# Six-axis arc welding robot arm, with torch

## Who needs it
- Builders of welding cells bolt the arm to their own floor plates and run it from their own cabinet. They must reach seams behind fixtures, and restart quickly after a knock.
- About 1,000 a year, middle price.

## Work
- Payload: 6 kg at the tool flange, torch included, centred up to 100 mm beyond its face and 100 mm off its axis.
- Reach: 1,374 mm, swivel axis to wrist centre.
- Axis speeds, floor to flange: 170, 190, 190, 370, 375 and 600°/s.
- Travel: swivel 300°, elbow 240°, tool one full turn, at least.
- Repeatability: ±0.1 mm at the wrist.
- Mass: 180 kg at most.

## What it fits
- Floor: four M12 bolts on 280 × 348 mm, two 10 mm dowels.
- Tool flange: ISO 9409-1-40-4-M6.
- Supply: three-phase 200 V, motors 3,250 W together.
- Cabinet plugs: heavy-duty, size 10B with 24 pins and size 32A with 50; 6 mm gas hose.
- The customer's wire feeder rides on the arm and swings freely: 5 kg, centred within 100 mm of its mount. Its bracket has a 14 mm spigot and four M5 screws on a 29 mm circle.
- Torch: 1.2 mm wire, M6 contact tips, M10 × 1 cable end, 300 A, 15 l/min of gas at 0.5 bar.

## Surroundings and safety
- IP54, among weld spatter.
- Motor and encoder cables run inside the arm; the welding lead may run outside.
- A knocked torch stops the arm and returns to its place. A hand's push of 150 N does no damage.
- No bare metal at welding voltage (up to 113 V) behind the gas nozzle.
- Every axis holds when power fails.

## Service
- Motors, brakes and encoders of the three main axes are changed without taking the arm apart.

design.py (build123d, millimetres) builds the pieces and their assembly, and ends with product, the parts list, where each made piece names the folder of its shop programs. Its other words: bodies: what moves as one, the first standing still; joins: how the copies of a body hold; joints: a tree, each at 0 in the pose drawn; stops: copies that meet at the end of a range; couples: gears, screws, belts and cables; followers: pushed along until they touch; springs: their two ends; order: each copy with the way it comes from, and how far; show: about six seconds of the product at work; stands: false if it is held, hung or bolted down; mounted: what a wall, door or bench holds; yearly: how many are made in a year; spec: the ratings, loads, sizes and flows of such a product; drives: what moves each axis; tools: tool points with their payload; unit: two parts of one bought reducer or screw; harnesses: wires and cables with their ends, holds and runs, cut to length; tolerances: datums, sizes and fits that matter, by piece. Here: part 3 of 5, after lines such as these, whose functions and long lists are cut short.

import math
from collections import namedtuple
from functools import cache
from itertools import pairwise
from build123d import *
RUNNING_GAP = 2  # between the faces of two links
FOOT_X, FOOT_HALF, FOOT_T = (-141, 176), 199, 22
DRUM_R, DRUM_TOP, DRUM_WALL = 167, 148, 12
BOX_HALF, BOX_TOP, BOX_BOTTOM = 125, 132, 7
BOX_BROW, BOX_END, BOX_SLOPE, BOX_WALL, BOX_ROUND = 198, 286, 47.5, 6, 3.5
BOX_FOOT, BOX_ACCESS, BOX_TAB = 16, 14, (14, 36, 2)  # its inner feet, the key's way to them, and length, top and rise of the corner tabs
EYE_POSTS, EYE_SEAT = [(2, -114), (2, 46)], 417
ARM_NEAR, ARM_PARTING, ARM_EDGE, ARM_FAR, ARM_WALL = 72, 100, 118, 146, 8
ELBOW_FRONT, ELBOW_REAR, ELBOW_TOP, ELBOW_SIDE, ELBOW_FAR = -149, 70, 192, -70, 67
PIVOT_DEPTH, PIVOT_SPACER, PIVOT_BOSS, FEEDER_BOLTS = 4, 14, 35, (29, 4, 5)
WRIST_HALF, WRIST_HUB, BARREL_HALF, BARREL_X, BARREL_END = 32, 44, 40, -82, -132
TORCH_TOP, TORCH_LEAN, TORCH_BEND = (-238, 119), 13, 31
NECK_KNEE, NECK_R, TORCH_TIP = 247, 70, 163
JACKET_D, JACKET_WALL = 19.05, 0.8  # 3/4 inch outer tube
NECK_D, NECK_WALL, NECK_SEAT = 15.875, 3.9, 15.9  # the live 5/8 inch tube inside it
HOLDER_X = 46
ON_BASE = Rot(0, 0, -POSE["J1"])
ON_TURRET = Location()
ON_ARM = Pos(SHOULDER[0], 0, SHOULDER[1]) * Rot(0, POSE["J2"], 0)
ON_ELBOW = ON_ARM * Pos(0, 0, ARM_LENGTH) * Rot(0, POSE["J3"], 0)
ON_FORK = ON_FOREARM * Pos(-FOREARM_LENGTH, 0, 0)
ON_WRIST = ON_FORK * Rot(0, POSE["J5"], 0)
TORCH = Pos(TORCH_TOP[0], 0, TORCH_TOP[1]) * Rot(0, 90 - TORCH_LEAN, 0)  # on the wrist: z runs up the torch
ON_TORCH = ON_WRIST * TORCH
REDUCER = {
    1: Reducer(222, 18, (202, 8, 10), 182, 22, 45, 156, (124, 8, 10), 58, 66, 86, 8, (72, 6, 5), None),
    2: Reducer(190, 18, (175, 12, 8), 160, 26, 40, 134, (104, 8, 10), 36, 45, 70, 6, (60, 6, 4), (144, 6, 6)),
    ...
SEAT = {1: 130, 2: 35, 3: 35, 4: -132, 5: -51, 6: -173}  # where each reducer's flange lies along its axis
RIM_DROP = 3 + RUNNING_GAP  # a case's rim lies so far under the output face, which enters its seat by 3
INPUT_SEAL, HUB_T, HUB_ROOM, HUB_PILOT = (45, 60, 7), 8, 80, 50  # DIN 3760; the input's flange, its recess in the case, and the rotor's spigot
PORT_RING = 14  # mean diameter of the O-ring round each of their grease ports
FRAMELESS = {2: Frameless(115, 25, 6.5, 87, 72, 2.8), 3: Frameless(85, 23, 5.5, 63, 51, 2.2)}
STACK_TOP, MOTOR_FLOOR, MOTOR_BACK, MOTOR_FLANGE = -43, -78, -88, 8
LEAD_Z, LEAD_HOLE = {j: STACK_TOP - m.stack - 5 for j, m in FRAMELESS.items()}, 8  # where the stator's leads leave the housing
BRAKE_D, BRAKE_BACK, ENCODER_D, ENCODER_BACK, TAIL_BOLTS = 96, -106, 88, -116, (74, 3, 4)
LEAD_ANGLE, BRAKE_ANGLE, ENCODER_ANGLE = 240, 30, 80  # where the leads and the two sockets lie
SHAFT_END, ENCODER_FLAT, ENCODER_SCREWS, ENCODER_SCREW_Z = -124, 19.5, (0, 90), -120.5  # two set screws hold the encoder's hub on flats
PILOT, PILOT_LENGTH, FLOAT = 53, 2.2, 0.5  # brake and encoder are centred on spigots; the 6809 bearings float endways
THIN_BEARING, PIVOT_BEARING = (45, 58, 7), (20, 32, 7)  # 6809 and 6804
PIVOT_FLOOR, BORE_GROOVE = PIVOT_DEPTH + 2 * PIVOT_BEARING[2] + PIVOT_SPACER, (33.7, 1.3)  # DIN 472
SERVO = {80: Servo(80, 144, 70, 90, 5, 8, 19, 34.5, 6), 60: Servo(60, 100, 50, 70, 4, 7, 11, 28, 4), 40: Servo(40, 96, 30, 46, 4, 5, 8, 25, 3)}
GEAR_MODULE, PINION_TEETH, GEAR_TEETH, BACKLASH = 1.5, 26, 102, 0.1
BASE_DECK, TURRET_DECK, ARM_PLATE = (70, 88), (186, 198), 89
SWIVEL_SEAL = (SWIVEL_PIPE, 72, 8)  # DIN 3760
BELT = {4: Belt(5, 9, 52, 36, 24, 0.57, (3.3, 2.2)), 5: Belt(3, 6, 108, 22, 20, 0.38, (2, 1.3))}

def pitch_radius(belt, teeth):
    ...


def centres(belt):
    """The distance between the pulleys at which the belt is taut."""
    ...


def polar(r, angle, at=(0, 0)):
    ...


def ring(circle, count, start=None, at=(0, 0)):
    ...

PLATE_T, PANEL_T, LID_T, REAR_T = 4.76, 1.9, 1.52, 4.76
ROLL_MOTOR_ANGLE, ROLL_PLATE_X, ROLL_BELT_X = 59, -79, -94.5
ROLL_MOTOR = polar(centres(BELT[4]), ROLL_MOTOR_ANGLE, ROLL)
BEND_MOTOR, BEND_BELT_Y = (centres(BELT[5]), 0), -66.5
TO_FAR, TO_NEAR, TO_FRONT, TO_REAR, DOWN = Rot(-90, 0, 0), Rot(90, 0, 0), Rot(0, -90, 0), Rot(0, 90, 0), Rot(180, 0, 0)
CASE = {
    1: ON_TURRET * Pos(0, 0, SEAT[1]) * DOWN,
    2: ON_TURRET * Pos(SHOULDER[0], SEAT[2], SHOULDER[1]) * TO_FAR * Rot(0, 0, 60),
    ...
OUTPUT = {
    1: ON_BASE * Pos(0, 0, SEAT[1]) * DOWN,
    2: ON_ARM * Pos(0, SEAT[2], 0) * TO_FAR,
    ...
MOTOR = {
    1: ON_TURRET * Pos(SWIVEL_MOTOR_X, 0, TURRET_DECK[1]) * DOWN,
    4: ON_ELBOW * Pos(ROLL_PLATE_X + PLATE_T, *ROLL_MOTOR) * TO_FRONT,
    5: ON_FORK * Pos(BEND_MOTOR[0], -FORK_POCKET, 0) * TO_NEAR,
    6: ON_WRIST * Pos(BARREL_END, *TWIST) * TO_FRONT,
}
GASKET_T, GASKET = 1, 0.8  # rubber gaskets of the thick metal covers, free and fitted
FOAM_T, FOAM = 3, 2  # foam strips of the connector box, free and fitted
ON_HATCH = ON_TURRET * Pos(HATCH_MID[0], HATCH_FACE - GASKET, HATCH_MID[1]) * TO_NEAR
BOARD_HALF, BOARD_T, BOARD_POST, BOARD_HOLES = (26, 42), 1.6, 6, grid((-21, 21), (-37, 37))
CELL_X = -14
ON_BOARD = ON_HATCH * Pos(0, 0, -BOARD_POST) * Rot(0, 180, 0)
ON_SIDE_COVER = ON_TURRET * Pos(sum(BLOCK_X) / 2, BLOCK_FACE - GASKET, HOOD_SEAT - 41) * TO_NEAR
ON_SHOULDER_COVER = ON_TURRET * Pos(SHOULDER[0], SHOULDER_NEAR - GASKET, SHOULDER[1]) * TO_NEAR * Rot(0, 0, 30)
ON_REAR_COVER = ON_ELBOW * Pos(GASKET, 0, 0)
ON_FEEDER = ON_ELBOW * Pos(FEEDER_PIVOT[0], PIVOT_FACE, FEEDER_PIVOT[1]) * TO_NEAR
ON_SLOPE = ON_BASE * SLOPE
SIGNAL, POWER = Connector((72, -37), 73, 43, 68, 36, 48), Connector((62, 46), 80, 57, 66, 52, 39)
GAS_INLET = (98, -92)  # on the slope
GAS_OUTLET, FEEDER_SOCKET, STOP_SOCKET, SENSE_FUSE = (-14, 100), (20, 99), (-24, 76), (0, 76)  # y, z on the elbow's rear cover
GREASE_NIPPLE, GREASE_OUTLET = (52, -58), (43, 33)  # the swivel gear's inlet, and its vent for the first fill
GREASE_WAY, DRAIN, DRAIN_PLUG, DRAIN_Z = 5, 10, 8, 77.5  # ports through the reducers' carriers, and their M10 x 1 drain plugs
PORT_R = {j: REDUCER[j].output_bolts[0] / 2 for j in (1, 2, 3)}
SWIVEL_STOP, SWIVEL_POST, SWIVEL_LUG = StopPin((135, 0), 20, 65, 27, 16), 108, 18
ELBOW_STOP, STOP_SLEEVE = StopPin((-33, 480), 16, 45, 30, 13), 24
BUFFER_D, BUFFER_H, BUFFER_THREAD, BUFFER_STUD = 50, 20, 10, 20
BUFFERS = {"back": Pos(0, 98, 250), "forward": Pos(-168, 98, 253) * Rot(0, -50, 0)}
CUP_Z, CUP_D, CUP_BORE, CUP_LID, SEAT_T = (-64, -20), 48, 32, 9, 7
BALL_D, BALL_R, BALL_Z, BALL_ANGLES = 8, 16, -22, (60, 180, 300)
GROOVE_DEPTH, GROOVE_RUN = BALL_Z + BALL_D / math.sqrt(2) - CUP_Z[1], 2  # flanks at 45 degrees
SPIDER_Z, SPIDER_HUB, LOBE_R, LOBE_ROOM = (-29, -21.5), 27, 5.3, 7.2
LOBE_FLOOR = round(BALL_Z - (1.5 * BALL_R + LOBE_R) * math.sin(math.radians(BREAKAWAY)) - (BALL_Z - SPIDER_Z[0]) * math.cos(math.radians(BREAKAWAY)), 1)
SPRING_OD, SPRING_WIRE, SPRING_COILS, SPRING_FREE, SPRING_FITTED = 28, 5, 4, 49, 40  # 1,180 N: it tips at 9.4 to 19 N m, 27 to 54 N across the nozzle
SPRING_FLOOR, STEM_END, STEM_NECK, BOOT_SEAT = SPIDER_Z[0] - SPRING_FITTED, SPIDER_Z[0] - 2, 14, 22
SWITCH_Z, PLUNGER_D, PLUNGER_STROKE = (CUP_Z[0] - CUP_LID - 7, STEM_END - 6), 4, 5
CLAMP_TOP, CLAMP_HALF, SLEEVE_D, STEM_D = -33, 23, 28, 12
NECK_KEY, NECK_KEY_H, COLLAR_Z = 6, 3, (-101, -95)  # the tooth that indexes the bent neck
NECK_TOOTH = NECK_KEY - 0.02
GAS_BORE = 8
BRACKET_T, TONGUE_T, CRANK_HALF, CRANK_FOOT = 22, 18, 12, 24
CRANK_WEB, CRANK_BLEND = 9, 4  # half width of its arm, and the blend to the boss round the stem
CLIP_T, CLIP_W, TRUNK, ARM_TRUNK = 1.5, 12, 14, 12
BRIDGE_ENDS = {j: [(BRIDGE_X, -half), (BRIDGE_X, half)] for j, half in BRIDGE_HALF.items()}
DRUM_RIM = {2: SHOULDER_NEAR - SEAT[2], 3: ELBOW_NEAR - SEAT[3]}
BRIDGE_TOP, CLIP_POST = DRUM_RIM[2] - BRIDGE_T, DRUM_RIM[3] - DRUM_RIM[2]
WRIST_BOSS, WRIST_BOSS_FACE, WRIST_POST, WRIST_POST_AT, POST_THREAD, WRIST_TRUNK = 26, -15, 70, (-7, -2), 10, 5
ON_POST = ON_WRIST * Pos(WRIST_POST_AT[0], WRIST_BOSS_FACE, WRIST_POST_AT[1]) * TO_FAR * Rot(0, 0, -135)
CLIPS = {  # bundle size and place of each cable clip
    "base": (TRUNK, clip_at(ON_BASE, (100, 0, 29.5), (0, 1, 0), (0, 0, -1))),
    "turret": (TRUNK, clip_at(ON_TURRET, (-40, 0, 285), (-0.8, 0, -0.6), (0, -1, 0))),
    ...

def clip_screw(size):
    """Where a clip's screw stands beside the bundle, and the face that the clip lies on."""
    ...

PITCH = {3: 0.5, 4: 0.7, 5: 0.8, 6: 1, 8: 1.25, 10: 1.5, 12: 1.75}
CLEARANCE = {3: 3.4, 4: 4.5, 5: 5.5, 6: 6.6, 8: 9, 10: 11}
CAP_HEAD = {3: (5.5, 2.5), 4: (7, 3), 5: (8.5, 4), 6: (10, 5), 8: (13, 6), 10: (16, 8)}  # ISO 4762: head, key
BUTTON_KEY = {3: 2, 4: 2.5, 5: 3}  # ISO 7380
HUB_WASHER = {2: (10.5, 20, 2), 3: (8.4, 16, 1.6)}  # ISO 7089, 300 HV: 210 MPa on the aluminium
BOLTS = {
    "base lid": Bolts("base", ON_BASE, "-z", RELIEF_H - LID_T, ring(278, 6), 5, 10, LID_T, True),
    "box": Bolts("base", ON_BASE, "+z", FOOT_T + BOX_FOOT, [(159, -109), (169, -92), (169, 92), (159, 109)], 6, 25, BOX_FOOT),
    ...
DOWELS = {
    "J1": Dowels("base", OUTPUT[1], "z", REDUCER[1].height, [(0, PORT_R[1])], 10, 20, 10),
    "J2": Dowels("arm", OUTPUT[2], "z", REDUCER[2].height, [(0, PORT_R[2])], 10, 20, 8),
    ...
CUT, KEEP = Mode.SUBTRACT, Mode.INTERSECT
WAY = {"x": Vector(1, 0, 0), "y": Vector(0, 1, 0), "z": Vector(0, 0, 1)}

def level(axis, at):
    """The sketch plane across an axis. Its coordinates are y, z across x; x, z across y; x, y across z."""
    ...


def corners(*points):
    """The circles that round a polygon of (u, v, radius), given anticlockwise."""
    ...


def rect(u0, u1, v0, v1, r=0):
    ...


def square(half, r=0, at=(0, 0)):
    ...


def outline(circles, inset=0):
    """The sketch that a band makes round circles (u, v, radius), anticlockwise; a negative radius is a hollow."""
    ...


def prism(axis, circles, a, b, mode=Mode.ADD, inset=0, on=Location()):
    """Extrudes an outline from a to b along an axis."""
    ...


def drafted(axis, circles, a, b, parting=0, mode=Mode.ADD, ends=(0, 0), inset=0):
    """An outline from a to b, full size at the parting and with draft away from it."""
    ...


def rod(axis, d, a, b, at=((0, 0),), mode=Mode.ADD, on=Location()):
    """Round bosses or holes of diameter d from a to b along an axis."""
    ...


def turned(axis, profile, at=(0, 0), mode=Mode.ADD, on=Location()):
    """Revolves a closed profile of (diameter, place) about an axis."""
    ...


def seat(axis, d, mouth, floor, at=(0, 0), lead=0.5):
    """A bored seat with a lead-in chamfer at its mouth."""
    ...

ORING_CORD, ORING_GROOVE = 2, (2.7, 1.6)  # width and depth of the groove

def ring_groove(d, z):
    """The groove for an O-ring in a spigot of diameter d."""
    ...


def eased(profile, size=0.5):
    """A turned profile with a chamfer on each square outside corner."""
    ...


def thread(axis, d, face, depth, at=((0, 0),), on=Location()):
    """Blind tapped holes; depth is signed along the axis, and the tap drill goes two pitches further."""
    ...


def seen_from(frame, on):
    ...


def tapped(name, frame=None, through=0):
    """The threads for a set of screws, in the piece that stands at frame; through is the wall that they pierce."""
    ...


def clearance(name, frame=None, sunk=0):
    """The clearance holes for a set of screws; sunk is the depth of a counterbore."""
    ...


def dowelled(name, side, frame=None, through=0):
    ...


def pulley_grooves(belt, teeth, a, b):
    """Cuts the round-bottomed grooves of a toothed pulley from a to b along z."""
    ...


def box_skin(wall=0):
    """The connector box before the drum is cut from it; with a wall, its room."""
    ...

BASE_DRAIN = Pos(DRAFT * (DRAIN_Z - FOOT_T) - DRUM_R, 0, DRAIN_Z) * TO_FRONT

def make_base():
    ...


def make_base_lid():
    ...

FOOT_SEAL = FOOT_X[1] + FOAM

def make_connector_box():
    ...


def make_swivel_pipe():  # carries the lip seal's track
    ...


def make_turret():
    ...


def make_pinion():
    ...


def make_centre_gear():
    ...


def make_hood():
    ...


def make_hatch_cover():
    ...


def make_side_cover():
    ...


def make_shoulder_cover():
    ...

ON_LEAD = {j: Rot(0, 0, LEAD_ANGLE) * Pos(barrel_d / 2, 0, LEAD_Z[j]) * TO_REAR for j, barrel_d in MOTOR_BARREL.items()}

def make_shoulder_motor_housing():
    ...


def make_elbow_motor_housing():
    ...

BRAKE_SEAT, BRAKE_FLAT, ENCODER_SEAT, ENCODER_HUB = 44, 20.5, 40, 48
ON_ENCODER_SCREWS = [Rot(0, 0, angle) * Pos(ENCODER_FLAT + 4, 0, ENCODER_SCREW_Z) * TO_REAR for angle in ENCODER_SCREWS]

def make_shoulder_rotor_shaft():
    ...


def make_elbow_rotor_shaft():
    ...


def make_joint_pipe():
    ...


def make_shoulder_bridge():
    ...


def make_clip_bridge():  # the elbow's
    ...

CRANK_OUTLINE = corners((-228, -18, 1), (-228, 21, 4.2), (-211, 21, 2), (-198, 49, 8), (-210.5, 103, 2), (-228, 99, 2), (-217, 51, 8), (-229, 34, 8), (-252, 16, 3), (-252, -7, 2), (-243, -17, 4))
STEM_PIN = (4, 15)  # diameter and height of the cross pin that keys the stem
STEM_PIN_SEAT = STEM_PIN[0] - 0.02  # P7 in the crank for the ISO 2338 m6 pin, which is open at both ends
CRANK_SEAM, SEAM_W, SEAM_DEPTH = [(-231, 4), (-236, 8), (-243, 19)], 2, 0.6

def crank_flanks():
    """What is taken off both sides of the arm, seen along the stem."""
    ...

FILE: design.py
def make_crank():
    on = TORCH * Pos(HOLDER_X, 0, 0)
    with BuildPart() as crank:
        prism("y", CRANK_OUTLINE, -CRANK_HALF, CRANK_HALF)
        add(extrude(level("z", -45) * crank_flanks(), 80, WAY["z"], mode=Mode.PRIVATE).moved(on), mode=CUT)
        for side in (-1, 1):
            for ends in pairwise(CRANK_SEAM):
                prism("y", [(*at, SEAM_W / 2) for at in ends], side * CRANK_HALF, side * (CRANK_HALF - SEAM_DEPTH), CUT)
        rod("z", STEM_D, -5, 35, mode=CUT, on=on)
        prism("z", rect(-40, 0, -1, 1), -5, 35, CUT, on=on)  # slit
        rod("y", STEM_PIN_SEAT, -CRANK_HALF - 1, CRANK_HALF + 1, [(0, STEM_PIN[1])], CUT, on)
        clearance("crank")
        dowelled("crank", -1)
        clearance("stem clamp", ON_WRIST)
        tapped("stem clamp", ON_WRIST, CRANK_WEB - 1)
    return crank.part


STEM_STEPS = [(STEM_D - 0.02, 25, 5), (STEM_NECK, 5, SPIDER_Z[1]), (SPIDER_HUB, *SPIDER_Z[::-1]), (17, SPIDER_Z[0], STEM_END)]  # shank, neck, hub and the spring's spigot: diameter, top, bottom
BALLS = [polar(BALL_R, angle) for angle in BALL_ANGLES]
LOBES = [[(0, 0, LOBE_R), (*at, LOBE_R)] for at in BALLS]
LOBE_POCKETS = [[(0, 0, LOBE_ROOM), (*polar(BALL_R - 0.4, angle), LOBE_ROOM)] for angle in BALL_ANGLES]


def make_holder_stem():
    with BuildPart() as stem:
        turned("z", eased([(0, 25), *[(d, z) for d, *ends in STEM_STEPS for z in ends], (0, STEM_END)]))
        with BuildSketch(level("z", SPIDER_Z[0])) as spider:
            Circle(SPIDER_HUB / 2)
            for lobe in LOBES:
                add(outline(lobe))
            fillet(spider.vertices().filter_by(lambda v: abs(math.hypot(v.X, v.Y) - SPIDER_HUB / 2) < 0.01 and abs(v.Y) > 1), 4.5)
        extrude(amount=SPIDER_Z[1] - SPIDER_Z[0])
        rod("z", BALL_D - 0.02, SPIDER_Z[1], BALL_Z - BALL_D / 2, BALLS, CUT)
        rod("y", STEM_PIN[0], -STEM_D, STEM_D, [(0, STEM_PIN[1])], CUT)
    return stem.part


HOLDER_OUTLINE = [(3, 2 - CLAMP_HALF, 2), (14, 2 - CLAMP_HALF, 2), (22, -22.5, -6), (HOLDER_X, 0, CUP_D / 2), (22, 22.5, -6), (14, CLAMP_HALF - 2, 2), (3, CLAMP_HALF - 2, 2)]


def make_torch_holder():
    cup = (HOLDER_X, 0)
    with BuildPart() as holder:
        prism("z", HOLDER_OUTLINE, CUP_Z[0], CLAMP_TOP)
        rod("z", CUP_D, CLAMP_TOP, CUP_Z[1], [cup])
        rod("z", SLEEVE_D, CUP_Z[0], CLAMP_TOP, mode=CUT)
        seat("z", CUP_BORE, *CUP_Z, cup)
        for pocket in LOBE_POCKETS:  # their floors end the tipping
            prism("z", pocket, CUP_Z[1], LOBE_FLOOR, CUT, on=Pos(*cup))
        dowelled("sleeve", 1)
        for name in ("holder seat", "holder lid", "torch clamp"):
            tapped(name, ON_TORCH)
    return holder.part


def make_holder_seat():
    low, top, depth = CUP_Z[1], CUP_Z[1] + SEAT_T, GROOVE_DEPTH
    with BuildPart() as cap:
        turned("z", [(18.5, low), (CUP_D - 1, low), (CUP_D, low + 0.5), (CUP_D, top - 2), (CUP_D - 4, top), (BOOT_SEAT, top), (BOOT_SEAT, top + 2.5), (BOOT_SEAT - 1, top + 3), (18.5, top + 3)])
        for angle in BALL_ANGLES:  # V-grooves
            prism("x", corners((-depth, low, 0), (depth, low, 0), (0, low + depth, 0)), BALL_R - GROOVE_RUN, BALL_R + GROOVE_RUN, CUT, on=Rot(0, 0, angle))
            for end in (BALL_R - GROOVE_RUN, BALL_R + GROOVE_RUN):
                turned("z", [(0, low), (2 * depth, low), (0, low + depth)], mode=CUT, on=Rot(0, 0, angle) * Pos(end, 0) * Rot(0, 0, 90))
        clearance("holder seat")
    return cap.part


BOOT_Z, BOOT_WALL = (-9.8, -8.5, -4, -1), 1.4


def boot_skin(wall=0):
    """Stretched over the stem's neck; its skirt stands just clear above the seat's boss."""
    wide, narrow = BOOT_SEAT + 4 + 2 * wall, STEM_NECK - 0.4 + 2 * wall
    with BuildPart() as boot:
        turned("z", [(0, BOOT_Z[0]), *zip((wide + 0.1, wide - 0.1, narrow + 0.1, narrow), BOOT_Z), (0, BOOT_Z[-1])])
    return boot.part


def make_holder_boot():  # keeps spatter off the greased seat
    with BuildPart() as boot:
        add(boot_skin(BOOT_WALL))
        add(boot_skin(), mode=CUT)
    return boot.part


LID_OUTLINE, LID_BOSS, SWITCH_THREAD = square(CUP_D / 2, 9), 16, 14


def make_holder_lid():
    low = CUP_Z[0] - CUP_LID
    with BuildPart() as lid:
        prism("z", LID_OUTLINE, low, CUP_Z[0])
        rod("z", SPRING_OD + 1, CUP_Z[0], SPRING_FLOOR, mode=CUT)
        rod("z", LID_BOSS, SPRING_FLOOR, low + SWITCH_THREAD)
        rod("z", 8, low, low + SWITCH_THREAD, mode=CUT)  # M8 x 1 for the switch
        clearance("holder lid")
    return lid.part


def make_clamp_cap():
    with BuildPart() as cap:
        prism("z", rect(-20, -1, -CLAMP_HALF, CLAMP_HALF, 1), CUP_Z[0], CLAMP_TOP)
        rod("z", SLEEVE_D, CUP_Z[0], CLAMP_TOP, mode=CUT)
        clearance("torch clamp")
    return cap.part


# No live metal lies bare behind the nozzle: laminate covers body and nut, and the neck runs in PTFE inside a steel jacket.
STUB_D, STUB_BORE, BODY_TOP, BODY_STEP, SLEEVE_END = 19, 14.5, -3, -32, -75  # the torch cable's own boot goes over the stub
NECK_TOP, NECK_END, NECK_RING_GAP, JACKET_TOP = -82, 75, 1.2, -108.5
CABLE_THREAD, CABLE_DEPTH = 10, -17


def make_torch_sleeve():  # insulates the live body from the arm and from the hand
    with BuildPart() as sleeve:
        turned("z", eased([(STUB_BORE, 0), (STUB_D, 0), (STUB_D, CLAMP_TOP + 4), (34, CLAMP_TOP + 4), (34, CLAMP_TOP), (SLEEVE_D, CLAMP_TOP), (SLEEVE_D, SLEEVE_END),
                           (22, SLEEVE_END), (22, BODY_STEP), (STUB_BORE, BODY_STEP)]))
        dowelled("sleeve", -1)
    return sleeve.part


def make_torch_body():
    stub, step = STUB_BORE - 0.2, BODY_STEP - 0.5
    with BuildPart() as body:  # M10 x 1 for the torch cable, M24 x 1.5 for the neck nut
        turned("z", eased([(GAS_BORE, CABLE_DEPTH), (CABLE_THREAD - 1, CABLE_DEPTH), (CABLE_THREAD - 1, CABLE_DEPTH + 2), (CABLE_THREAD, CABLE_DEPTH + 2), (CABLE_THREAD, BODY_TOP),
                           (stub, BODY_TOP), (stub, step), (22.05, step), (22.05, SLEEVE_END), (24, SLEEVE_END), (24, -89), (21.5, -90.5), (21.5, COLLAR_Z[1]),
                           (NECK_SEAT, COLLAR_Z[1]), (NECK_SEAT, NECK_TOP + NECK_RING_GAP), (GAS_BORE, NECK_TOP + NECK_RING_GAP)]))
        prism("z", rect(-NECK_KEY / 2, NECK_KEY / 2, 0, 15), COLLAR_Z[1], COLLAR_Z[1] + NECK_KEY_H + 0.5, CUT)  # H7, for the collar's tooth
    return body.part

def make_neck_collar():  # soldered on in the jig that sets the neck's bend square to the tooth
    low, top, half = COLLAR_Z[0], COLLAR_Z[1] + NECK_KEY_H, NECK_TOOTH / 2
    with BuildPart() as collar:
        turned("z", [(NECK_SEAT, top), (22, top), (22, low + 0.2), (21.6, low), (NECK_SEAT + 0.6, low), (NECK_SEAT, low + 0.3)])
        prism("z", corners((-12, -12, 0), (12, -12, 0), (12, 12, 0), (half, 12, 0), (half, 0, 0), (-half, 0, 0), (-half, 12, 0), (-12, 12, 0)), COLLAR_Z[1], top, CUT)
    return collar.part


NUT_D, NUT_Z, NUT_THREAD, NUT_BORE = 28, (-105, -77), -94, 19.5
SHELL_D, SHELL_FLATS, SHELL_Z = 36, 34, (-111, -72)


def make_neck_nut():  # knurled for its shell
    low, top = NUT_Z
    with BuildPart() as nut:
        turned("z", eased([(24, top), (NUT_D + 0.05, top), (NUT_D + 0.05, low), (NUT_BORE, low), (NUT_BORE, COLLAR_Z[0]), (22.5, COLLAR_Z[0]), (22.5, NUT_THREAD), (24, NUT_THREAD)], 0.3))
    return nut.part


def make_nut_shell():  # laps over the torch sleeve above and the jacket below
    low, top = SHELL_Z
    with BuildPart() as shell:
        turned("z", eased([(SLEEVE_D + 0.4, top), (SHELL_D - 4, top), (SHELL_D, top - 2), (SHELL_D, low), (NUT_BORE, low), (NUT_BORE, NUT_Z[0]),
                           (NUT_D, NUT_Z[0]), (NUT_D, NUT_Z[1] - 1), (SLEEVE_D + 0.4, NUT_Z[1])]))
        for x in (SHELL_FLATS / 2, -SHELL_FLATS / 2 - 5):
            prism("z", rect(x, x + 5, -15, 15), low, top, CUT)  # spanner flats
    return shell.part


def bent_tube(d, bore, top, end):
    """A tube along the torch, from top on its straight run to end beyond the knee."""
    run = NECK_R * math.tan(math.radians(TORCH_BEND / 2))
    along = lambda s: polar(s, TORCH_BEND - 90, (0, -NECK_KNEE))
    with BuildPart() as neck:
        with BuildLine(Plane.XZ) as path:
            Line((0, top), (0, run - NECK_KNEE))
            RadiusArc((0, run - NECK_KNEE), along(run), -NECK_R)
            Line(along(run), along(end))
        with BuildSketch(level("z", top)):
            Circle(d / 2)
            Circle(bore / 2, mode=CUT)
        sweep(path=path.line)
    return neck.part


def make_torch_neck():
    return bent_tube(NECK_D, NECK_D - 2 * NECK_WALL, NECK_TOP, NECK_END)


DIFFUSER_END, GAS_HOLES = 120, 106
INSULATOR_Z, NOZZLE_SEAT, INSULATOR_THREAD, NOZZLE_THREAD = (42, 102), 87, 12, 18  # both threads have a pitch of 1


def make_neck_jacket():  # slid over the sleeve while straight, and bent with the neck
    return bent_tube(JACKET_D, JACKET_D - 2 * JACKET_WALL, JACKET_TOP, INSULATOR_Z[0])


def make_diffuser():  # M6 for the contact tip
    with BuildPart() as diffuser:
        turned("z", eased([(5, NECK_END - 10), (GAS_BORE, NECK_END - 10), (GAS_BORE, NECK_END), (INSULATOR_THREAD, NECK_END), (INSULATOR_THREAD, 98), (10.5, 99),
                           (10.5, DIFFUSER_END), (6, DIFFUSER_END), (6, DIFFUSER_END - 10), (5, DIFFUSER_END - 10)], 0.3))
        rod("x", 2.5, -7, 7, [(0, GAS_HOLES)], CUT)
        rod("y", 2.5, -7, 7, [(0, GAS_HOLES)], CUT)
    return diffuser.part


def make_nozzle_insulator():
    back, front = INSULATOR_Z
    with BuildPart() as insulator:
        turned("z", eased([(17.6, back), (21, back), (21, NOZZLE_SEAT), (NOZZLE_THREAD, NOZZLE_SEAT), (NOZZLE_THREAD, front), (INSULATOR_THREAD, front), (INSULATOR_THREAD, NECK_END), (17.6, NECK_END)], 0.4))
    return insulator.part


def make_gas_nozzle():
    d, start, end = NOZZLE_THREAD, NOZZLE_SEAT + 2.5, INSULATOR_Z[1] + 3
    with BuildPart() as nozzle:
        turned("z", eased([(d + 0.3, NOZZLE_SEAT), (21, NOZZLE_SEAT), (21, 137), (17, 144), (14, 144), (14, 132), (d - 1, 129), (d - 1, end), (d, end), (d, start), (d + 0.3, start)], 0.3))
    return nozzle.part


def make_battery_board():
    u, v = BOARD_HALF
    with BuildPart() as board:
        prism("z", rect(-u, u, -v, v, 4), 0, BOARD_T)
        rod("z", 3.2, 0, BOARD_T, BOARD_HOLES, CUT)
        rod("z", 2.6, 0, BOARD_T, [(CELL_X + 6 * side, 23.2 * side) for side in (-1, 1)], CUT)  # for the AA cell's holder
    return board.part


# ================================================================ bought parts
@cache
def make_screw(d, length, button=False):
    with BuildPart() as screw:
        tip = [(d, 0), (d, PITCH[d] / 2 - length), (d - PITCH[d], -length), (0, -length)]
        if button:
            top, key = 0.55 * d, BUTTON_KEY[d]
            turned("z", [(0, top), (0.8 * d, top), (1.5 * d, 0.36 * d), (1.9 * d, 0.08 * d), (1.9 * d, 0), *tip])
        else:
            top, (head, key) = d, CAP_HEAD[d]
            turned("z", [(0, top), (head - 0.2 * d, top), (head, 0.9 * d), (head, 0), *tip])
        with BuildSketch(level("z", top)):
            RegularPolygon(key / 2, 6, major_radius=False)
        extrude(amount=-0.55 * top, mode=CUT)
    return screw.part


def bought_holes(name, frame=None):
    """Diameter, mouth and floor of each tapped hole that a bought unit has for a set of screws."""
    b = BOLTS[name]
    into, on = -int(b.way[0] + "1"), seen_from(frame, b.on)
    return [(b.d, *[(on * Pos(level(b.way[1], b.at + into * depth).from_local_coords(p))).position for depth in (b.grip, b.length + 1.5)]) for p in b.points]


def tap_bought(name):
    for d, mouth, floor in bought_holes(name):
        rod("z", d, mouth.Z, floor.Z, [(mouth.X, mouth.Y)], CUT)


ORING_Z, FACE_RING = -6, 96


def seal_seats(j):
    """Where the seats of a sealed reducer's two input seals begin: behind the input's flange, and under the output face."""
    r = REDUCER[j]
    return HUB_T + RUNNING_GAP - r.depth - r.hub_length, r.height - 2 - INPUT_SEAL[2]


def make_reducer_case(j):
    r = REDUCER[j]
    gap = r.hub + 1 if j == 6 else r.shaft + 0.9
    with BuildPart() as case:
        turned("z", eased([(gap, -r.depth), (r.body, -r.depth), (r.body, 0), (r.od, 0), (r.od, r.flange), (r.body, r.flange), (r.body, r.height - RIM_DROP), (r.output + 0.9, r.height - RIM_DROP), (r.output + 0.9, 2), (gap, 2)]))
        clearance(f"J{j} case")
        if r.back_bolts:
            tap_bought(f"J{j} housing")
        if j < 4:
            ring_groove(r.body, ORING_Z)
        if j in FRAMELESS:  # spigot for the motor housing
            turned("z", eased([(gap, 1 - r.depth), (FRAMELESS[j].od - 0.04, 1 - r.depth), (FRAMELESS[j].od - 0.04, -r.depth - 2.5), (gap, -r.depth - 2.5)]))
            floor = seal_seats(j)[0]
            rod("z", HUB_ROOM, -r.depth - 3, floor, mode=CUT)
            rod("z", INPUT_SEAL[1], floor, floor + INPUT_SEAL[2], mode=CUT)
    return case.part


def make_reducer_output(j):
    r = REDUCER[j]
    with BuildPart() as output:
        turned("z", eased([(r.shaft + 0.9, 2.3), (r.output, 2.3), (r.output, r.height), (r.shaft + 0.9, r.height)], 0.3))
        tap_bought(f"J{j} output")
        if f"J{j}" in DOWELS:
            dowelled(f"J{j}", -1)
        if j in PORT_R:
            rod("z", GREASE_WAY, 2, r.height, [(-PORT_R[j], 0), (PORT_R[j], 0)][:j], CUT)
        if j in FRAMELESS:
            rod("z", INPUT_SEAL[1], seal_seats(j)[1], r.height, mode=CUT)
        if j == 1:
            width, floor = ORING_GROOVE[0], r.height - ORING_GROOVE[1]
            turned("z", [(FACE_RING - width, floor), (FACE_RING + width, floor), (FACE_RING + width, r.height), (FACE_RING - width, r.height)], mode=CUT)
    return output.part


def key_on(servo, a, b, over=0, mode=Mode.ADD):
    """A parallel key on a motor's shaft, or with "over" the keyway in its hub."""
    prism("z", rect(0, servo.shaft / 2 + 0.4 * servo.key + over, -servo.key / 2, servo.key / 2), a, b, mode)


def make_reducer_input(j):
    r = REDUCER[j]
    end = -r.depth - r.hub_length
    with BuildPart() as shaft:
        rod("z", r.shaft, end, r.height - 2)
        if j in FRAMELESS:
            rod("z", r.hub, end, end + HUB_T)
            seat("z", HUB_PILOT, end, end + 3.5)
        else:
            rod("z", r.hub, end, 1.5 if j == 6 else -r.depth - 0.4)
        if r.hub_bolts:
            rod("z", r.bore, end, r.height, mode=CUT)
            tapped(f"J{j} input", through=HUB_T if j in FRAMELESS else r.hub_length)
        elif j == 5:
            key_on(SERVO[40], end + 1, -r.depth - 2)
        else:
            seat("z", SERVO[40].shaft, end, end + 17)
            key_on(SERVO[40], end, end + 17, 0.2, CUT)
    return shaft.part


def make_o_ring(mean, cord=ORING_CORD):
    with BuildPart() as seal:
        Torus(mean / 2, cord / 2)
    return seal.part


PLUG = {"JST VH 6": (23.7, 8.5, 7), "Micro-Fit 2x3": (9.9, 6.9, 6), "JST XH 2": (7.3, 5.7, 5), "JST PH 6": (13.8, 4.5, 4.5)}  # width, height, depth
SERVO_PLUGS = {80: (("JST VH 6", 6), ("JST PH 6", -6)), 60: (("Micro-Fit 2x3", -18), ("JST PH 6", -6)), 40: (("Micro-Fit 2x3", 6), ("JST PH 6", -6))}


def servo_sockets(size):
    """Kind and mouth of the power and the encoder socket on a servo motor's back."""
    return [(kind, Location(Plane((x, 0, -SERVO[size].length), (0, 1, 0), (0, 0, -1)))) for kind, x in SERVO_PLUGS[size]]


def drive_sockets():
    """Kind and mouth of the brake's and the encoder's socket."""
    places = (("JST XH 2", BRAKE_D / 2, BRAKE_BACK + 6), ("JST PH 6", TAIL_BOLTS[0] / 2, ENCODER_BACK))
    angles = (BRAKE_ANGLE, ENCODER_ANGLE)
    return [(kind, Rot(0, 0, angle) * Location(Plane((r, 0, z), (0, 1, 0), (0, 0, -1) if z == ENCODER_BACK else (1, 0, 0)))) for (kind, r, z), angle in zip(places, angles)]


def socket(kind, mouth, shroud=0):
    w, h, depth = PLUG[kind]
    if shroud:
        prism("z", rect(-w / 2 - 1, w / 2 + 1, -h / 2 - shroud, h / 2 + shroud), 0, -depth - 0.5, on=mouth)
    prism("z", rect(-w / 2 - 0.1, w / 2 + 0.1, -h / 2 - 0.1, h / 2 + 0.1), 3, -depth, CUT, on=mouth)


def make_servo_case(size):
    s = SERVO[size]
    half, stator = s.side / 2, -0.74 * s.length
    with BuildPart() as case:
        prism("z", square(half, s.side / 12), 0, stator)
        for x, y in ring(s.circle, 4):  # flutes for the screws
            prism("z", [(x, y, CAP_HEAD[s.thread][0] / 2 + 0.6), (2 * x, 2 * y, s.side / 2.2)], -s.flange, stator, CUT)
        turned("z", eased([(0, stator), (s.side - 2, stator), (s.side - 2, 2 - s.length), (0, 2 - s.length)], 2))  # encoder cap
        turned("z", eased([(0, -1), (s.spigot, -1), (s.spigot, 2.5), (0, 2.5)]))
        rod("z", CLEARANCE[s.thread], 0, -s.flange, ring(s.circle, 4), CUT)
        rod("z", s.shaft + 3.6, 3, -s.flange - 4, mode=CUT)
        rod("z", half + 1, -s.flange - 3, -s.length / 2 - 0.5, mode=CUT)
        for kind, mouth in servo_sockets(size):
            socket(kind, mouth, 1)
    return case.part


SHAFT_SHOULDER = {80: 8, 60: 6, 40: 4}


def make_servo_rotor(size):
    s = SERVO[size]
    with BuildPart() as rotor:
        turned("z", eased([(0, s.reach), (s.shaft, s.reach), (s.shaft, SHAFT_SHOULDER[size]), (s.shaft + 3, SHAFT_SHOULDER[size]), (s.shaft + 3, -s.flange - 3.5), (s.side / 2, -s.flange - 3.5), (s.side / 2, -s.length / 2), (0, -s.length / 2)], 0.3))
        key_on(s, 12.5, s.reach - 1)
        if size == 80:
            thread("z", 5, s.reach, -12)
    return rotor.part


def make_stator(j):
    m = FRAMELESS[j]
    low, coil = STACK_TOP - m.stack, m.od - 2 * m.rim
    with BuildPart() as stator:
        turned("z", eased([(m.gap, STACK_TOP), (m.gap + 3, STACK_TOP), (m.gap + 3, STACK_TOP + 4), (coil, STACK_TOP + 4), (coil, STACK_TOP), (m.od - 0.04, STACK_TOP), (m.od - 0.04, low), (coil, low),
                           (coil, low - m.winding), (m.gap + 3, low - m.winding), (m.gap + 3, low), (m.gap, low)], 0.3))
    return stator.part


def make_magnet_ring(j):
    m = FRAMELESS[j]
    with BuildPart() as rotor:
        turned("z", eased([(m.bore, STACK_TOP), (m.gap - 1.2, STACK_TOP), (m.gap - 1.2, STACK_TOP - m.stack), (m.bore, STACK_TOP - m.stack)], 0.2))
    return rotor.part


def pilot(face):
    return [(47, face + PILOT_LENGTH), (PILOT - 0.02, face + PILOT_LENGTH), (PILOT - 0.02, face)]


def make_brake_body():
    with BuildPart() as body:
        turned("z", eased([*pilot(MOTOR_BACK), (BRAKE_D, MOTOR_BACK), (BRAKE_D, BRAKE_BACK), (PILOT, BRAKE_BACK), (PILOT, MOTOR_BACK - 6.3), (67, MOTOR_BACK - 6.3), (67, MOTOR_BACK - 2.7), (47, MOTOR_BACK - 2.7)], 0.3))
        clearance("J2 tail")
        socket(*drive_sockets()[0])
    return body.part


def make_brake_disc():
    with BuildPart() as disc:
        turned("z", [(BRAKE_SEAT, MOTOR_BACK - 3), (66, MOTOR_BACK - 3), (66, MOTOR_BACK - 6), (52, MOTOR_BACK - 6), (52, MOTOR_BACK - 15), (BRAKE_SEAT, MOTOR_BACK - 15)])
        prism("z", rect(BRAKE_FLAT + 0.03, 23, -9, 9), MOTOR_BACK - 3, MOTOR_BACK - 15)
    return disc.part


def make_encoder_body():
    with BuildPart() as body:
        turned("z", eased([*pilot(BRAKE_BACK), (ENCODER_D, BRAKE_BACK), (ENCODER_D, ENCODER_BACK), (47, ENCODER_BACK), (47, ENCODER_BACK + 3), (61, ENCODER_BACK + 3), (61, BRAKE_BACK - 3), (47, BRAKE_BACK - 3)], 0.3))
        clearance("J2 tail")
        socket(*drive_sockets()[1])
    return body.part


def make_encoder_ring():
    with BuildPart() as hub:
        turned("z", [(ENCODER_SEAT, BRAKE_BACK - 1), (46, BRAKE_BACK - 1), (46, BRAKE_BACK - 3.5), (60, BRAKE_BACK - 3.5), (60, ENCODER_BACK + 3.5), (46, ENCODER_BACK + 3.5),
                     (46, ENCODER_BACK - 1), (ENCODER_HUB, ENCODER_BACK - 1), (ENCODER_HUB, SHAFT_END), (ENCODER_SEAT, SHAFT_END)])
        for on in ON_ENCODER_SCREWS:
            rod("z", 3, 1, -5, mode=CUT, on=on)
    return hub.part


def make_ring(bore, outside, width):
    with BuildPart() as part:
        turned("z", eased([(bore, 0), (outside, 0), (outside, width), (bore, width)], 0.3))
    return part.part


def make_bearing_ring(size, outer):
    bore, outside, width = size
    race = bore + 0.32 * (outside - bore)
    return make_ring(race + 0.2, outside, width) if outer else make_ring(bore, race, width)


PULLEY_HUB = 6


def make_pulley(j, teeth, size):
    belt, s = BELT[j], SERVO[size]
    d, top = 2 * (pitch_radius(belt, teeth) - belt.land), PULLEY_HUB + belt.width + 3
    with BuildPart() as pulley:
        turned("z", [(s.shaft, 0), (s.shaft + 9, 0), (s.shaft + 9, PULLEY_HUB), (d + 5, PULLEY_HUB), (d + 5, PULLEY_HUB + 1), (d, PULLEY_HUB + 1), (d, top - 1), (d + 5, top - 1), (d + 5, top), (s.shaft, top)])
        pulley_grooves(belt, teeth, PULLEY_HUB + 1, top - 1)
        key_on(s, 0, top, 0.2, CUT)
        rod("x", 3, 0, -s.shaft - 5, [(0, PULLEY_HUB / 2)], CUT)
    return pulley.part


def pulley_at(j, link, middle):
    """The place of a bought pulley whose belt runs in the plane of middle."""
    return link * middle * Pos(0, 0, -PULLEY_HUB - 1.5 - BELT[j].width / 2)


PULLEYS = [
    (pulley_at(4, ON_ELBOW, Pos(ROLL_BELT_X, *ROLL_MOTOR) * TO_FRONT), 60),
    (pulley_at(5, ON_FORK, Pos(BEND_MOTOR[0], BEND_BELT_Y, 0) * TO_NEAR), 40),
    (pulley_at(5, ON_FORK, Pos(0, BEND_BELT_Y, 0) * TO_NEAR), 40),
]


def make_belt(j):
    """The driven pulley is at the origin and the motor's on +x; the teeth are drawn on the free runs."""
    belt = BELT[j]
    a, b, span = pitch_radius(belt, belt.driven), pitch_radius(belt, belt.driver), centres(belt)
    loop, lean = [(0, 0, a), (span, 0, b)], math.degrees(math.asin((a - b) / span))
    with BuildPart() as band:
        with BuildSketch(level("z", -belt.width / 2)):
            add(outline(loop, -0.25 * belt.pitch))
            add(outline(loop, belt.land), mode=CUT)
            teeth = [polar(s, -lean, polar(a - belt.land - 0.1 * belt.pitch, 90 - lean)) for s in range(3 * belt.pitch, int(span) - 2 * belt.pitch, belt.pitch)]
            with Locations(*teeth, *[(x, -y) for x, y in teeth]):
                Circle(0.3 * belt.pitch)
        extrude(amount=belt.width)
    return band.part


def make_set_screw():
    with BuildPart() as screw:
        turned("z", [(0, 0), (3, 0), (3, -3.5), (2, -4), (0, -4)])
        with BuildSketch():
            RegularPolygon(0.75, 6, major_radius=False)
        extrude(amount=-2, mode=CUT)
    return screw.part


def make_clip(size):
    x, low = clip_screw(size)
    with BuildPart() as clip:
        rod("y", size + 2 * CLIP_T, -CLIP_W / 2, CLIP_W / 2)
        prism("z", corners((0, -CLIP_W / 2, 0), (x + 5.5, -CLIP_W / 2, 4), (x + 5.5, CLIP_W / 2, 4), (0, CLIP_W / 2, 0)), low, low + 2 * CLIP_T)
        rod("y", size, -CLIP_W, CLIP_W, mode=CUT)
        rod("z", 4.4, low, 0, [(x, 0)], CUT)
    return clip.part


def hexagon(flats_across):
    return corners(*[(*polar(flats_across / math.sqrt(3), 60 * k), 0) for k in range(6)])


def make_standoff(d, length, stud):
    with BuildPart() as post:
        prism("z", hexagon(CAP_HEAD[d][0]), 0, length)
        rod("z", d, 0, -stud)
        rod("z", d, length, length - min(length - 0.8, 9), mode=CUT)
    return post.part


def make_eye_bolt():  # DIN 580 M10
    with BuildPart() as bolt:
        turned("z", [(0, -17), (10, -17), (10, 0), (25, 0), (25, 3), (16, 8), (0, 8)])
        with Locations(Pos(0, 0, 23) * Rot(0, 90, 0)):
            Torus(17.5, 4.8)
    return bolt.part


def make_buffer():  # stud, plate and urethane are drawn as one
    with BuildPart() as buffer:
        turned("z", [(0, -BUFFER_STUD), (BUFFER_THREAD, -BUFFER_STUD), (BUFFER_THREAD, 0), (BUFFER_D, 0), (BUFFER_D, BUFFER_H - 2), (BUFFER_D - 4, BUFFER_H), (0, BUFFER_H)])
    return buffer.part


def make_lip_seal(d, outside, width):
    """Its open side, on z = 0, looks toward the grease."""
    with BuildPart() as seal:
        turned("z", [(outside, 0), (outside, width), (d + 3, width), (d - 0.4, 2.5), (d + 4, 1), (d + 8, width - 2), (outside - 4, width - 2), (outside - 4, 0)])
    return seal.part


def input_seals(j):
    back, front = seal_seats(j)
    return each([CASE[j] * Pos(0, 0, back + INPUT_SEAL[2]) * DOWN, CASE[j] * Pos(0, 0, front)], make_lip_seal(*INPUT_SEAL))


def make_lead_grommet():
    with BuildPart() as grommet:
        turned("z", [(5, -7), (LEAD_HOLE - 0.6, -7), (LEAD_HOLE + 0.3, -5.5), (LEAD_HOLE + 0.3, 0), (11, 0), (11, 1), (10, 1.5), (5, 1.5)])
    return grommet.part


def make_grease_nipple():
    with BuildPart() as nipple:
        turned("z", [(0, -5.5), (6, -5.5), (6, 4), (4.5, 7), (6.5, 9.5), (4.5, 12), (0, 12)])
        prism("z", hexagon(7), 0, 4)
    return nipple.part


def make_drain_plug():
    with BuildPart() as plug:
        turned("z", eased([(0, 0), (DRAIN, 0), (DRAIN, -DRAIN_PLUG), (0, -DRAIN_PLUG)]))
        prism("z", hexagon(5), 0, -4, CUT)
    return plug.part


SOCKET_H, INSERT_BACK, HOOD_PEG = 22, 4, (0, 28)


def connector_outline(c, r):
    return rect(-c.length / 2, c.length / 2, -c.width / 2, c.width / 2, r)


def make_panel_socket(c, bolts):
    with BuildPart() as housing:
        prism("z", rect(-c.length / 2 - 10, c.length / 2 + 10, -c.width / 2, c.width / 2, 3), 0, 4)
        prism("z", connector_outline(c, 6), 4, SOCKET_H)
        prism("z", connector_outline(c, 8), 0, SOCKET_H, CUT, inset=6)
        for side in (-1, 1):  # locking levers
            prism("y", [(-18, 12, 6), (14, 26, 4), (-8, 32, 4)], side * (c.width / 2 + 0.3), side * (c.width / 2 + 2))
            rod("y", 7, side * (c.width / 2 - 1), side * (c.width / 2 + 3), [(-18, 12)])
        rod("y", 5.2, -c.width, c.width, [HOOD_PEG], CUT)
        clearance(bolts, ON_SLOPE * Pos(*c.at))
    return housing.part


def make_contact_insert(c):
    with BuildPart() as insert:
        prism("z", connector_outline(c, 8), INSERT_BACK, SOCKET_H, inset=6)
    return insert.part


def make_connector_hood(c):
    end = c.length / 2
    with BuildPart() as hood:
        prism("y", corners((-end, SOCKET_H, 0), (end, SOCKET_H, 0), (end, c.height, 0), (6 - end, c.height, 16), (-end, c.height - 20, 16)), -c.width / 2, c.width / 2)
        prism("x", corners((-c.width / 2, 0, 0), (c.width / 2, 0, 0), (c.width / 2, c.height + 0.5, 9), (-c.width / 2, c.height + 0.5, 9)), -end, end, KEEP)
        rod("y", 5, -c.width / 2 - 0.9, c.width / 2 + 0.9, [HOOD_PEG])  # pegs that the levers catch
        prism("z", rect(13 - end, 16 - end, -c.width / 3, c.width / 3), c.height - 4, c.height + 4)  # finger rib
        turned("x", eased([(0, end), (c.gland - 19, end), (c.gland - 19, end + 1), (c.gland - 5, end + 1), (c.gland - 5, end + 6), (c.gland, end + 6), (c.gland, end + 20), (c.gland - 3, end + 20), (c.gland - 3, end + 27),
                           (c.gland - 12, end + 27), (c.gland - 12, end + 25), (0, end + 25)], 1), (0, c.gland_z))
    return hood.part


def make_bulkhead(d, flats_across, inside, outside, bore):
    """A fitting that screws through a wall, with its collar on z = 0."""
    with BuildPart() as fitting:
        turned("z", eased([(0, -inside), (d, -inside), (d, 0), (d + 1, 0), (d + 1, outside), (0, outside)]))
        prism("z", hexagon(flats_across), 0, 5)
        rod("z", bore, outside, -inside if d == 10 else 6, mode=CUT)
    return fitting.part


GAS_UNION, FEEDER_PLUG, STOP_PLUG = (10, 14, 12, 16, 6), (20, 25, 10, 18, 17), (12, 15, 9, 14, 8)
FUSE_DEPTH = 28


def make_fuse_holder():
    with BuildPart() as holder:
        turned("z", eased([(0, -FUSE_DEPTH), (10, -FUSE_DEPTH), (10, -11), (12, -11), (12, 0), (15, 0), (15, 3), (11, 3), (11, 5), (0, 5)]))
        prism("z", rect(-0.6, 0.6, -6, 6), 3.5, 5, CUT)  # slot of its cap
    return holder.part


EXTERNAL_CIRCLIP_T = 1.2  # ring thickness
EXTERNAL_CIRCLIP_LUG = 4  # height of the lugs, across the ring
EXTERNAL_CIRCLIP_B = 2.6  # ring's width opposite the gap
EXTERNAL_CIRCLIP_HOLE = 2  # plier holes
EXTERNAL_CIRCLIP_WIDE = 4  # width of a lug, along the ring
EXTERNAL_CIRCLIP_GROOVE = 19  # groove diameter
EXTERNAL_CIRCLIP_GAP = 3.6  # gap between the lugs, fitted


def make_external_circlip_ring():
    inner = EXTERNAL_CIRCLIP_GROOVE / 2  # it sits on the groove's floor
    across = EXTERNAL_CIRCLIP_GAP / 2 + EXTERNAL_CIRCLIP_WIDE / 2  # from the middle to a plier hole
    with BuildPart() as ring:
        with BuildSketch() as flat:
            with Locations((0, 0.2 * EXTERNAL_CIRCLIP_B)):
                Circle(inner + 0.8 * EXTERNAL_CIRCLIP_B)  # off centre: the ring thins towards its lugs
            with Locations((-across, -0.6 * inner), (across, -0.6 * inner)):
                Rectangle(EXTERNAL_CIRCLIP_WIDE, inner + EXTERNAL_CIRCLIP_LUG, align=(Align.CENTER, Align.MAX))
            Circle(inner + EXTERNAL_CIRCLIP_LUG, mode=Mode.INTERSECT)
            Circle(inner, mode=Mode.SUBTRACT)
            Rectangle(EXTERNAL_CIRCLIP_GAP, inner + 2 * EXTERNAL_CIRCLIP_LUG, align=(Align.CENTER, Align.MAX), mode=Mode.SUBTRACT)
            fillet(flat.vertices(), 0.15 * EXTERNAL_CIRCLIP_B)
            down = math.sqrt((inner + EXTERNAL_CIRCLIP_LUG - EXTERNAL_CIRCLIP_HOLE) ** 2 - across**2)
            with Locations((-across, -down), (across, -down)):
                Circle(EXTERNAL_CIRCLIP_HOLE / 2, mode=Mode.SUBTRACT)  # for the pliers
        extrude(amount=EXTERNAL_CIRCLIP_T)
    return ring.part


def make_bore_circlip():  # DIN 472 32 x 1.2
    outside = BORE_GROOVE[0] / 2
    lugs = [polar(outside - 2.8, -90 + side) for side in (-24, 24)]
    with BuildPart() as clip:
        with BuildSketch():
            Circle(outside)
            with Locations((0, -0.7)):
                Circle(outside - 2.5, mode=CUT)
            Polygon((0, 0), polar(2 * outside, -114), polar(2 * outside, -66), align=None, mode=CUT)
            with Locations(*lugs):
                Circle(2.6)
                Circle(1.25, mode=CUT)
        extrude(amount=1.2)
    return clip.part


def make_hole_plug(d):
    with BuildPart() as plug:
        turned("z", [(0, -7), (d - 0.6, -7), (d + 0.6, -4.5), (d, -4.5), (d + 0.6, -2), (d, -2), (d, 0), (d + 4, 0), (d + 3, 0.8), (0, 0.8)])
    return plug.part


def make_drum_seal():
    with BuildPart() as strip:
        add(box_skin())
        add(box_skin(BOX_WALL), mode=CUT)
        drafted("z", [(0, 0, DRUM_R + FOAM)], FOOT_T, BOX_TOP + 10, FOOT_T, KEEP)
        drafted("z", [(0, 0, DRUM_R + FOAM - FOAM_T)], FOOT_T, BOX_TOP + 10, FOOT_T, CUT)
    return strip.part


def make_foot_seal():
    with BuildPart() as strip:
        prism("x", rect(1 - BOX_HALF, BOX_HALF - 1, BOX_BOTTOM, FOOT_T), FOOT_SEAL, FOOT_SEAL - FOAM_T)
    return strip.part


def make_dowel(d, length):
    with BuildPart() as pin:
        turned("z", eased([(0, 0), (d, 0), (d, length), (0, length)], max(0.5, d / 10)))
    return pin.part


def make_seat_ball():
    with BuildPart() as ball:
        Sphere(BALL_D / 2)
    return ball.part


def make_holder_spring():
    with BuildPart() as spring:
        rod("z", SPRING_OD, 0, SPRING_FITTED)
        rod("z", SPRING_OD - 2 * SPRING_WIRE, 0, SPRING_FITTED, mode=CUT)
    return spring.part


def make_collision_switch():
    with BuildPart() as switch:
        turned("z", eased([(0, SWITCH_Z[1]), (8, SWITCH_Z[1]), (8, SWITCH_Z[0]), (0, SWITCH_Z[0])], 0.3))
        rod("z", PLUNGER_D + 0.04, SWITCH_Z[1], SWITCH_Z[1] - 10 - PLUNGER_STROKE, mode=CUT)
    return switch.part


def make_switch_plunger():
    with BuildPart() as plunger:
        rod("z", PLUNGER_D, SWITCH_Z[1] - 10, STEM_END)
        fillet(plunger.edges().group_by(Axis.Z)[-1], 1.8)
    return plunger.part


LOCK_NUT = {8: (13, 4), 10: (14, 3), 12: (15, 3), 20: (24, 3.5)}  # across flats, height


def make_lock_nut(d):
    flats_across, height = LOCK_NUT[d]
    with BuildPart() as nut:
        prism("z", hexagon(flats_across), 0, height)
        rod("z", d, 0, height, mode=CUT)
    return nut.part


def make_neck_sleeve():  # between the live neck and its jacket, from inside the nut into the nozzle's insulator
    return bent_tube(JACKET_D - 2 * JACKET_WALL, NECK_D, COLLAR_Z[0] - 1, NECK_END)


def make_wire_liner():  # only its friction in the bend keeps it in until the torch cable is screwed on
    return bent_tube(4, 1.6, CABLE_DEPTH, DIFFUSER_END - 7)


def make_contact_tip():
    with BuildPart() as tip:
        turned("z", [(1.2, DIFFUSER_END - 7), (6, DIFFUSER_END - 7), (6, DIFFUSER_END), (8, DIFFUSER_END), (8, 139), (5, 145), (1.2, 145)])
    return tip.part


def make_welding_wire():
    with BuildPart() as wire:
        rod("z", 1.2, NECK_END, TORCH_TIP)
    return wire.part


def screw_name(b):
    return f"{'Button screw' if b.button else 'Screw'} M{b.d}x{b.length}"


def screws(d, length, button=False):
    """Every screw of one size, in its place."""
    placed = []
    for b in BOLTS.values():
        if (b.d, b.length, b.button) == (d, length, button):
            out = WAY[b.way[1]] * int(b.way[0] + "1")
            placed += [b.on * Location(Plane(level(b.way[1], b.at).from_local_coords(p), z_dir=out)) * make_screw(d, length, button) for p in b.points]
    return placed


def dowels(d, length):
    """Every dowel of one size, in its place."""
    sets = [p for p in DOWELS.values() if (p.d, p.length) == (d, length)]
    return each([p.on * Location(Plane(level(p.axis, p.at - p.low).from_local_coords(at), z_dir=WAY[p.axis])) for p in sets for at in p.points], make_dowel(d, length))


def clips(size):
    clip = make_clip(size)
    return [on * clip for bundle, on in CLIPS.values() if bundle == size]


def each(places, piece):
    return [place * piece for place in places]


if __name__ == "__main__":
    hollow = [CASE[2], CASE[3]]
    thin_bearings = [*[on * Pos(0, 0, MOTOR_FLOOR - THIN_BEARING[2]) for on in hollow], ON_FORK * Pos(0, WRIST_HALF - THIN_BEARING[2], 0) * TO_FAR]
    pivot_bearings = [ON_FEEDER * Pos(0, 0, -depth) for depth in (PIVOT_DEPTH + PIVOT_BEARING[2], PIVOT_FLOOR)]
    on_hub = lambda j, *at: OUTPUT[j] * Pos(*at, ARM_PLATE - SEAT[j])
    swivel_stop = ON_BASE * Pos(*SWIVEL_STOP.at, SWIVEL_POST - SWIVEL_STOP.sunk)
    elbow_stop = ON_ARM * Pos(ELBOW_STOP.at[0], ARM_NEAR + ELBOW_STOP.sunk, ELBOW_STOP.at[1]) * TO_NEAR
    on_rear = lambda at: ON_REAR_COVER * Pos(ELBOW_REAR + REAR_T, *at) * TO_REAR
    behind_walls = lambda inlet, outlet: [ON_SLOPE * Pos(*inlet, -BOX_WALL) * DOWN, on_rear(outlet) * Pos(0, 0, -REAR_T) * DOWN]
    squeezed, sunk = Pos(0, 0, -(GASKET + GASKET_T) / 2), ORING_GROOVE[1]
    assembly = Compound(children=[
        ON_BASE * make_base(),  # Base-1
        ON_BASE * make_base_lid(),  # Base lid-1
        ON_BASE * make_connector_box(),  # Connector box-1
        ON_BASE * make_swivel_pipe(),  # Swivel pipe-1
        ON_SLOPE * Pos(*SIGNAL.at) * make_panel_socket(SIGNAL, "signal socket"),  # Signal socket-1
        ON_SLOPE * Pos(*SIGNAL.at) * make_contact_insert(SIGNAL),  # Signal insert-1
        ON_SLOPE * Pos(*SIGNAL.at) * make_connector_hood(SIGNAL),  # Signal hood-1
        ON_SLOPE * Pos(*POWER.at) * make_panel_socket(POWER, "power socket"),  # Power socket-1
        ON_SLOPE * Pos(*POWER.at) * make_contact_insert(POWER),  # Power insert-1
        ON_SLOPE * Pos(*POWER.at) * make_connector_hood(POWER),  # Power hood-1
        *each([ON_SLOPE * Pos(*GAS_INLET), on_rear(GAS_OUTLET)], make_bulkhead(*GAS_UNION)),  # Gas union
        *each([ON_BASE * Pos(*at, BOX_TOP) for at in BOLTS["box"].points], make_hole_plug(BOX_ACCESS)),  # Box plug
        on_rear(FEEDER_SOCKET) * make_bulkhead(*FEEDER_PLUG),  # Feeder socket-1
        on_rear(STOP_SOCKET) * make_bulkhead(*STOP_PLUG),  # Stop socket-1
        on_rear(SENSE_FUSE) * make_fuse_holder(),  # Fuse holder-1
        *each(BUFFERS.values(), make_buffer()),  # Buffer
        swivel_stop * make_dowel(SWIVEL_STOP.d, SWIVEL_STOP.length),  # Swivel stop pin-1
        swivel_stop * Pos(0, 0, SWIVEL_STOP.length - SWIVEL_STOP.sleeve - 1) * make_ring(SWIVEL_STOP.d - 0.4, STOP_SLEEVE, SWIVEL_STOP.sleeve),  # Swivel stop sleeve-1
        elbow_stop * make_dowel(ELBOW_STOP.d, ELBOW_STOP.length),  # Elbow stop pin-1

        elbow_stop * Pos(0, 0, ELBOW_STOP.length - ELBOW_STOP.sleeve - 1) * make_ring(ELBOW_STOP.d - 0.4, STOP_SLEEVE, ELBOW_STOP.sleeve),  # Elbow stop sleeve-1
        CASE[1] * make_reducer_case(1),  # J1 reducer case-1
        OUTPUT[1] * make_reducer_output(1),  # J1 reducer output-1
        CASE[1] * make_reducer_input(1),  # J1 reducer input-1
        CASE[1] * Pos(0, 0, ORING_Z) * make_o_ring(REDUCER[1].body - sunk),  # J1 O-ring-1
        CASE[1] * make_centre_gear(),  # Centre gear-1
        MOTOR[1] * make_servo_case(80),  # Servo 80 case-1
        MOTOR[1] * Rot(0, 0, 180 / PINION_TEETH) * make_servo_rotor(80),  # Servo 80 rotor-1
        MOTOR[1] * Rot(0, 0, 180 / PINION_TEETH) * make_pinion(),  # Pinion-1
        MOTOR[1] * Pos(0, 0, 35) * make_ring(5.5, 24, 2),  # End washer-1
        ON_TURRET * make_turret(),  # Turret-1
        ON_TURRET * Pos(0, 0, TURRET_DECK[0]) * make_lip_seal(*SWIVEL_SEAL),  # Lip seal-1
        *each([ON_TURRET * Pos(*GREASE_NIPPLE, TURRET_DECK[1]), *[on_hub(j, PORT_R[j], 0) for j in FRAMELESS]], make_grease_nipple()),  # Grease nipple
        *each([ON_BASE * BASE_DRAIN, *[on_hub(j, -PORT_R[j], 0) for j in FRAMELESS]], make_drain_plug()),  # Drain plug
        *each([ON_TURRET * Pos(*at, EYE_SEAT) for at in EYE_POSTS], make_eye_bolt()),  # Eye bolt
        ON_TURRET * make_hood(),  # Hood-1
        ON_HATCH * make_hatch_cover(),  # Hatch cover-1
        *each([ON_BOARD * Pos(*at, -BOARD_POST) for at in BOARD_HOLES], make_standoff(3, BOARD_POST, 4)),  # Board standoff
        ON_BOARD * make_battery_board(),  # Battery board-1
        ON_SIDE_COVER * make_side_cover(),  # Side cover-1
        ON_SHOULDER_COVER * make_shoulder_cover(),  # Shoulder cover-1
        CASE[2] * make_reducer_case(2),  # J2 reducer case-1
        OUTPUT[2] * make_reducer_output(2),  # J2 reducer output-1
        CASE[2] * make_reducer_input(2),  # J2 reducer input-1
        *input_seals(2),  # J2 reducer seal
        CASE[2] * Pos(0, 0, ORING_Z) * make_o_ring(REDUCER[2].body - sunk),  # J2 O-ring-1
        CASE[2] * make_shoulder_motor_housing(),  # Shoulder motor housing-1
        CASE[2] * make_shoulder_rotor_shaft(),  # Shoulder rotor shaft-1
        CASE[2] * make_stator(2),  # J2 stator-1
        CASE[2] * make_magnet_ring(2),  # J2 rotor-1
        CASE[3] * make_reducer_case(3),  # J3 reducer case-1
        OUTPUT[3] * make_reducer_output(3),  # J3 reducer output-1
        CASE[3] * make_reducer_input(3),  # J3 reducer input-1
        *input_seals(3),  # J3 reducer seal
        CASE[3] * Pos(0, 0, ORING_Z) * make_o_ring(REDUCER[3].body - sunk),  # J3 O-ring-1
        CASE[3] * make_elbow_motor_housing(),  # Elbow motor housing-1
        CASE[3] * make_elbow_rotor_shaft(),  # Elbow rotor shaft-1
        CASE[3] * make_stator(3),  # J3 stator-1
        CASE[3] * make_magnet_ring(3),  # J3 rotor-1
        *each(thin_bearings, make_bearing_ring(THIN_BEARING, False)),  # Bearing 6809 inner
        *each(thin_bearings, make_bearing_ring(THIN_BEARING, True)),  # Bearing 6809 outer
        *each(hollow, make_brake_body()),  # Brake body
        *each(hollow, make_brake_disc()),  # Brake disc
        *each(hollow, make_encoder_body()),  # Encoder body
        *each(hollow, make_encoder_ring()),  # Encoder ring
        *each([CASE[j] * ON_LEAD[j] for j in FRAMELESS], make_lead_grommet()),  # Lead grommet
        *each([OUTPUT[j] * Pos(side * PORT_R[j], 0, REDUCER[j].height + sunk / 2) for j in FRAMELESS for side in (-1, 1)], make_o_ring(PORT_RING)),  # Port O-ring
        OUTPUT[1] * Pos(-PORT_R[1], 0, REDUCER[1].height + sunk / 2) * make_o_ring(PORT_RING),  # Port O-ring-5
        *each([CASE[3] * Pos(*at, DRUM_RIM[3]) * DOWN for at in BRIDGE_ENDS[3]], make_standoff(5, CLIP_POST, 8)),  # Clip post
        ON_POST * make_standoff(4, WRIST_POST, 8),  # Wrist post-1
        CASE[2] * Pos(0, 0, BRIDGE_TOP) * make_shoulder_bridge(),  # Shoulder bridge-1
        CASE[3] * Pos(0, 0, BRIDGE_TOP) * make_clip_bridge(),  # Clip bridge-1
        *each([on_hub(2, *at) for at in BOLTS["J2 output"].points], make_ring(*HUB_WASHER[2])),  # Washer M10
        *each([on_hub(3, *at) for at in BOLTS["J3 output"].points], make_ring(*HUB_WASHER[3])),  # Washer M8
        *each(hollow, make_joint_pipe()),  # Joint pipe
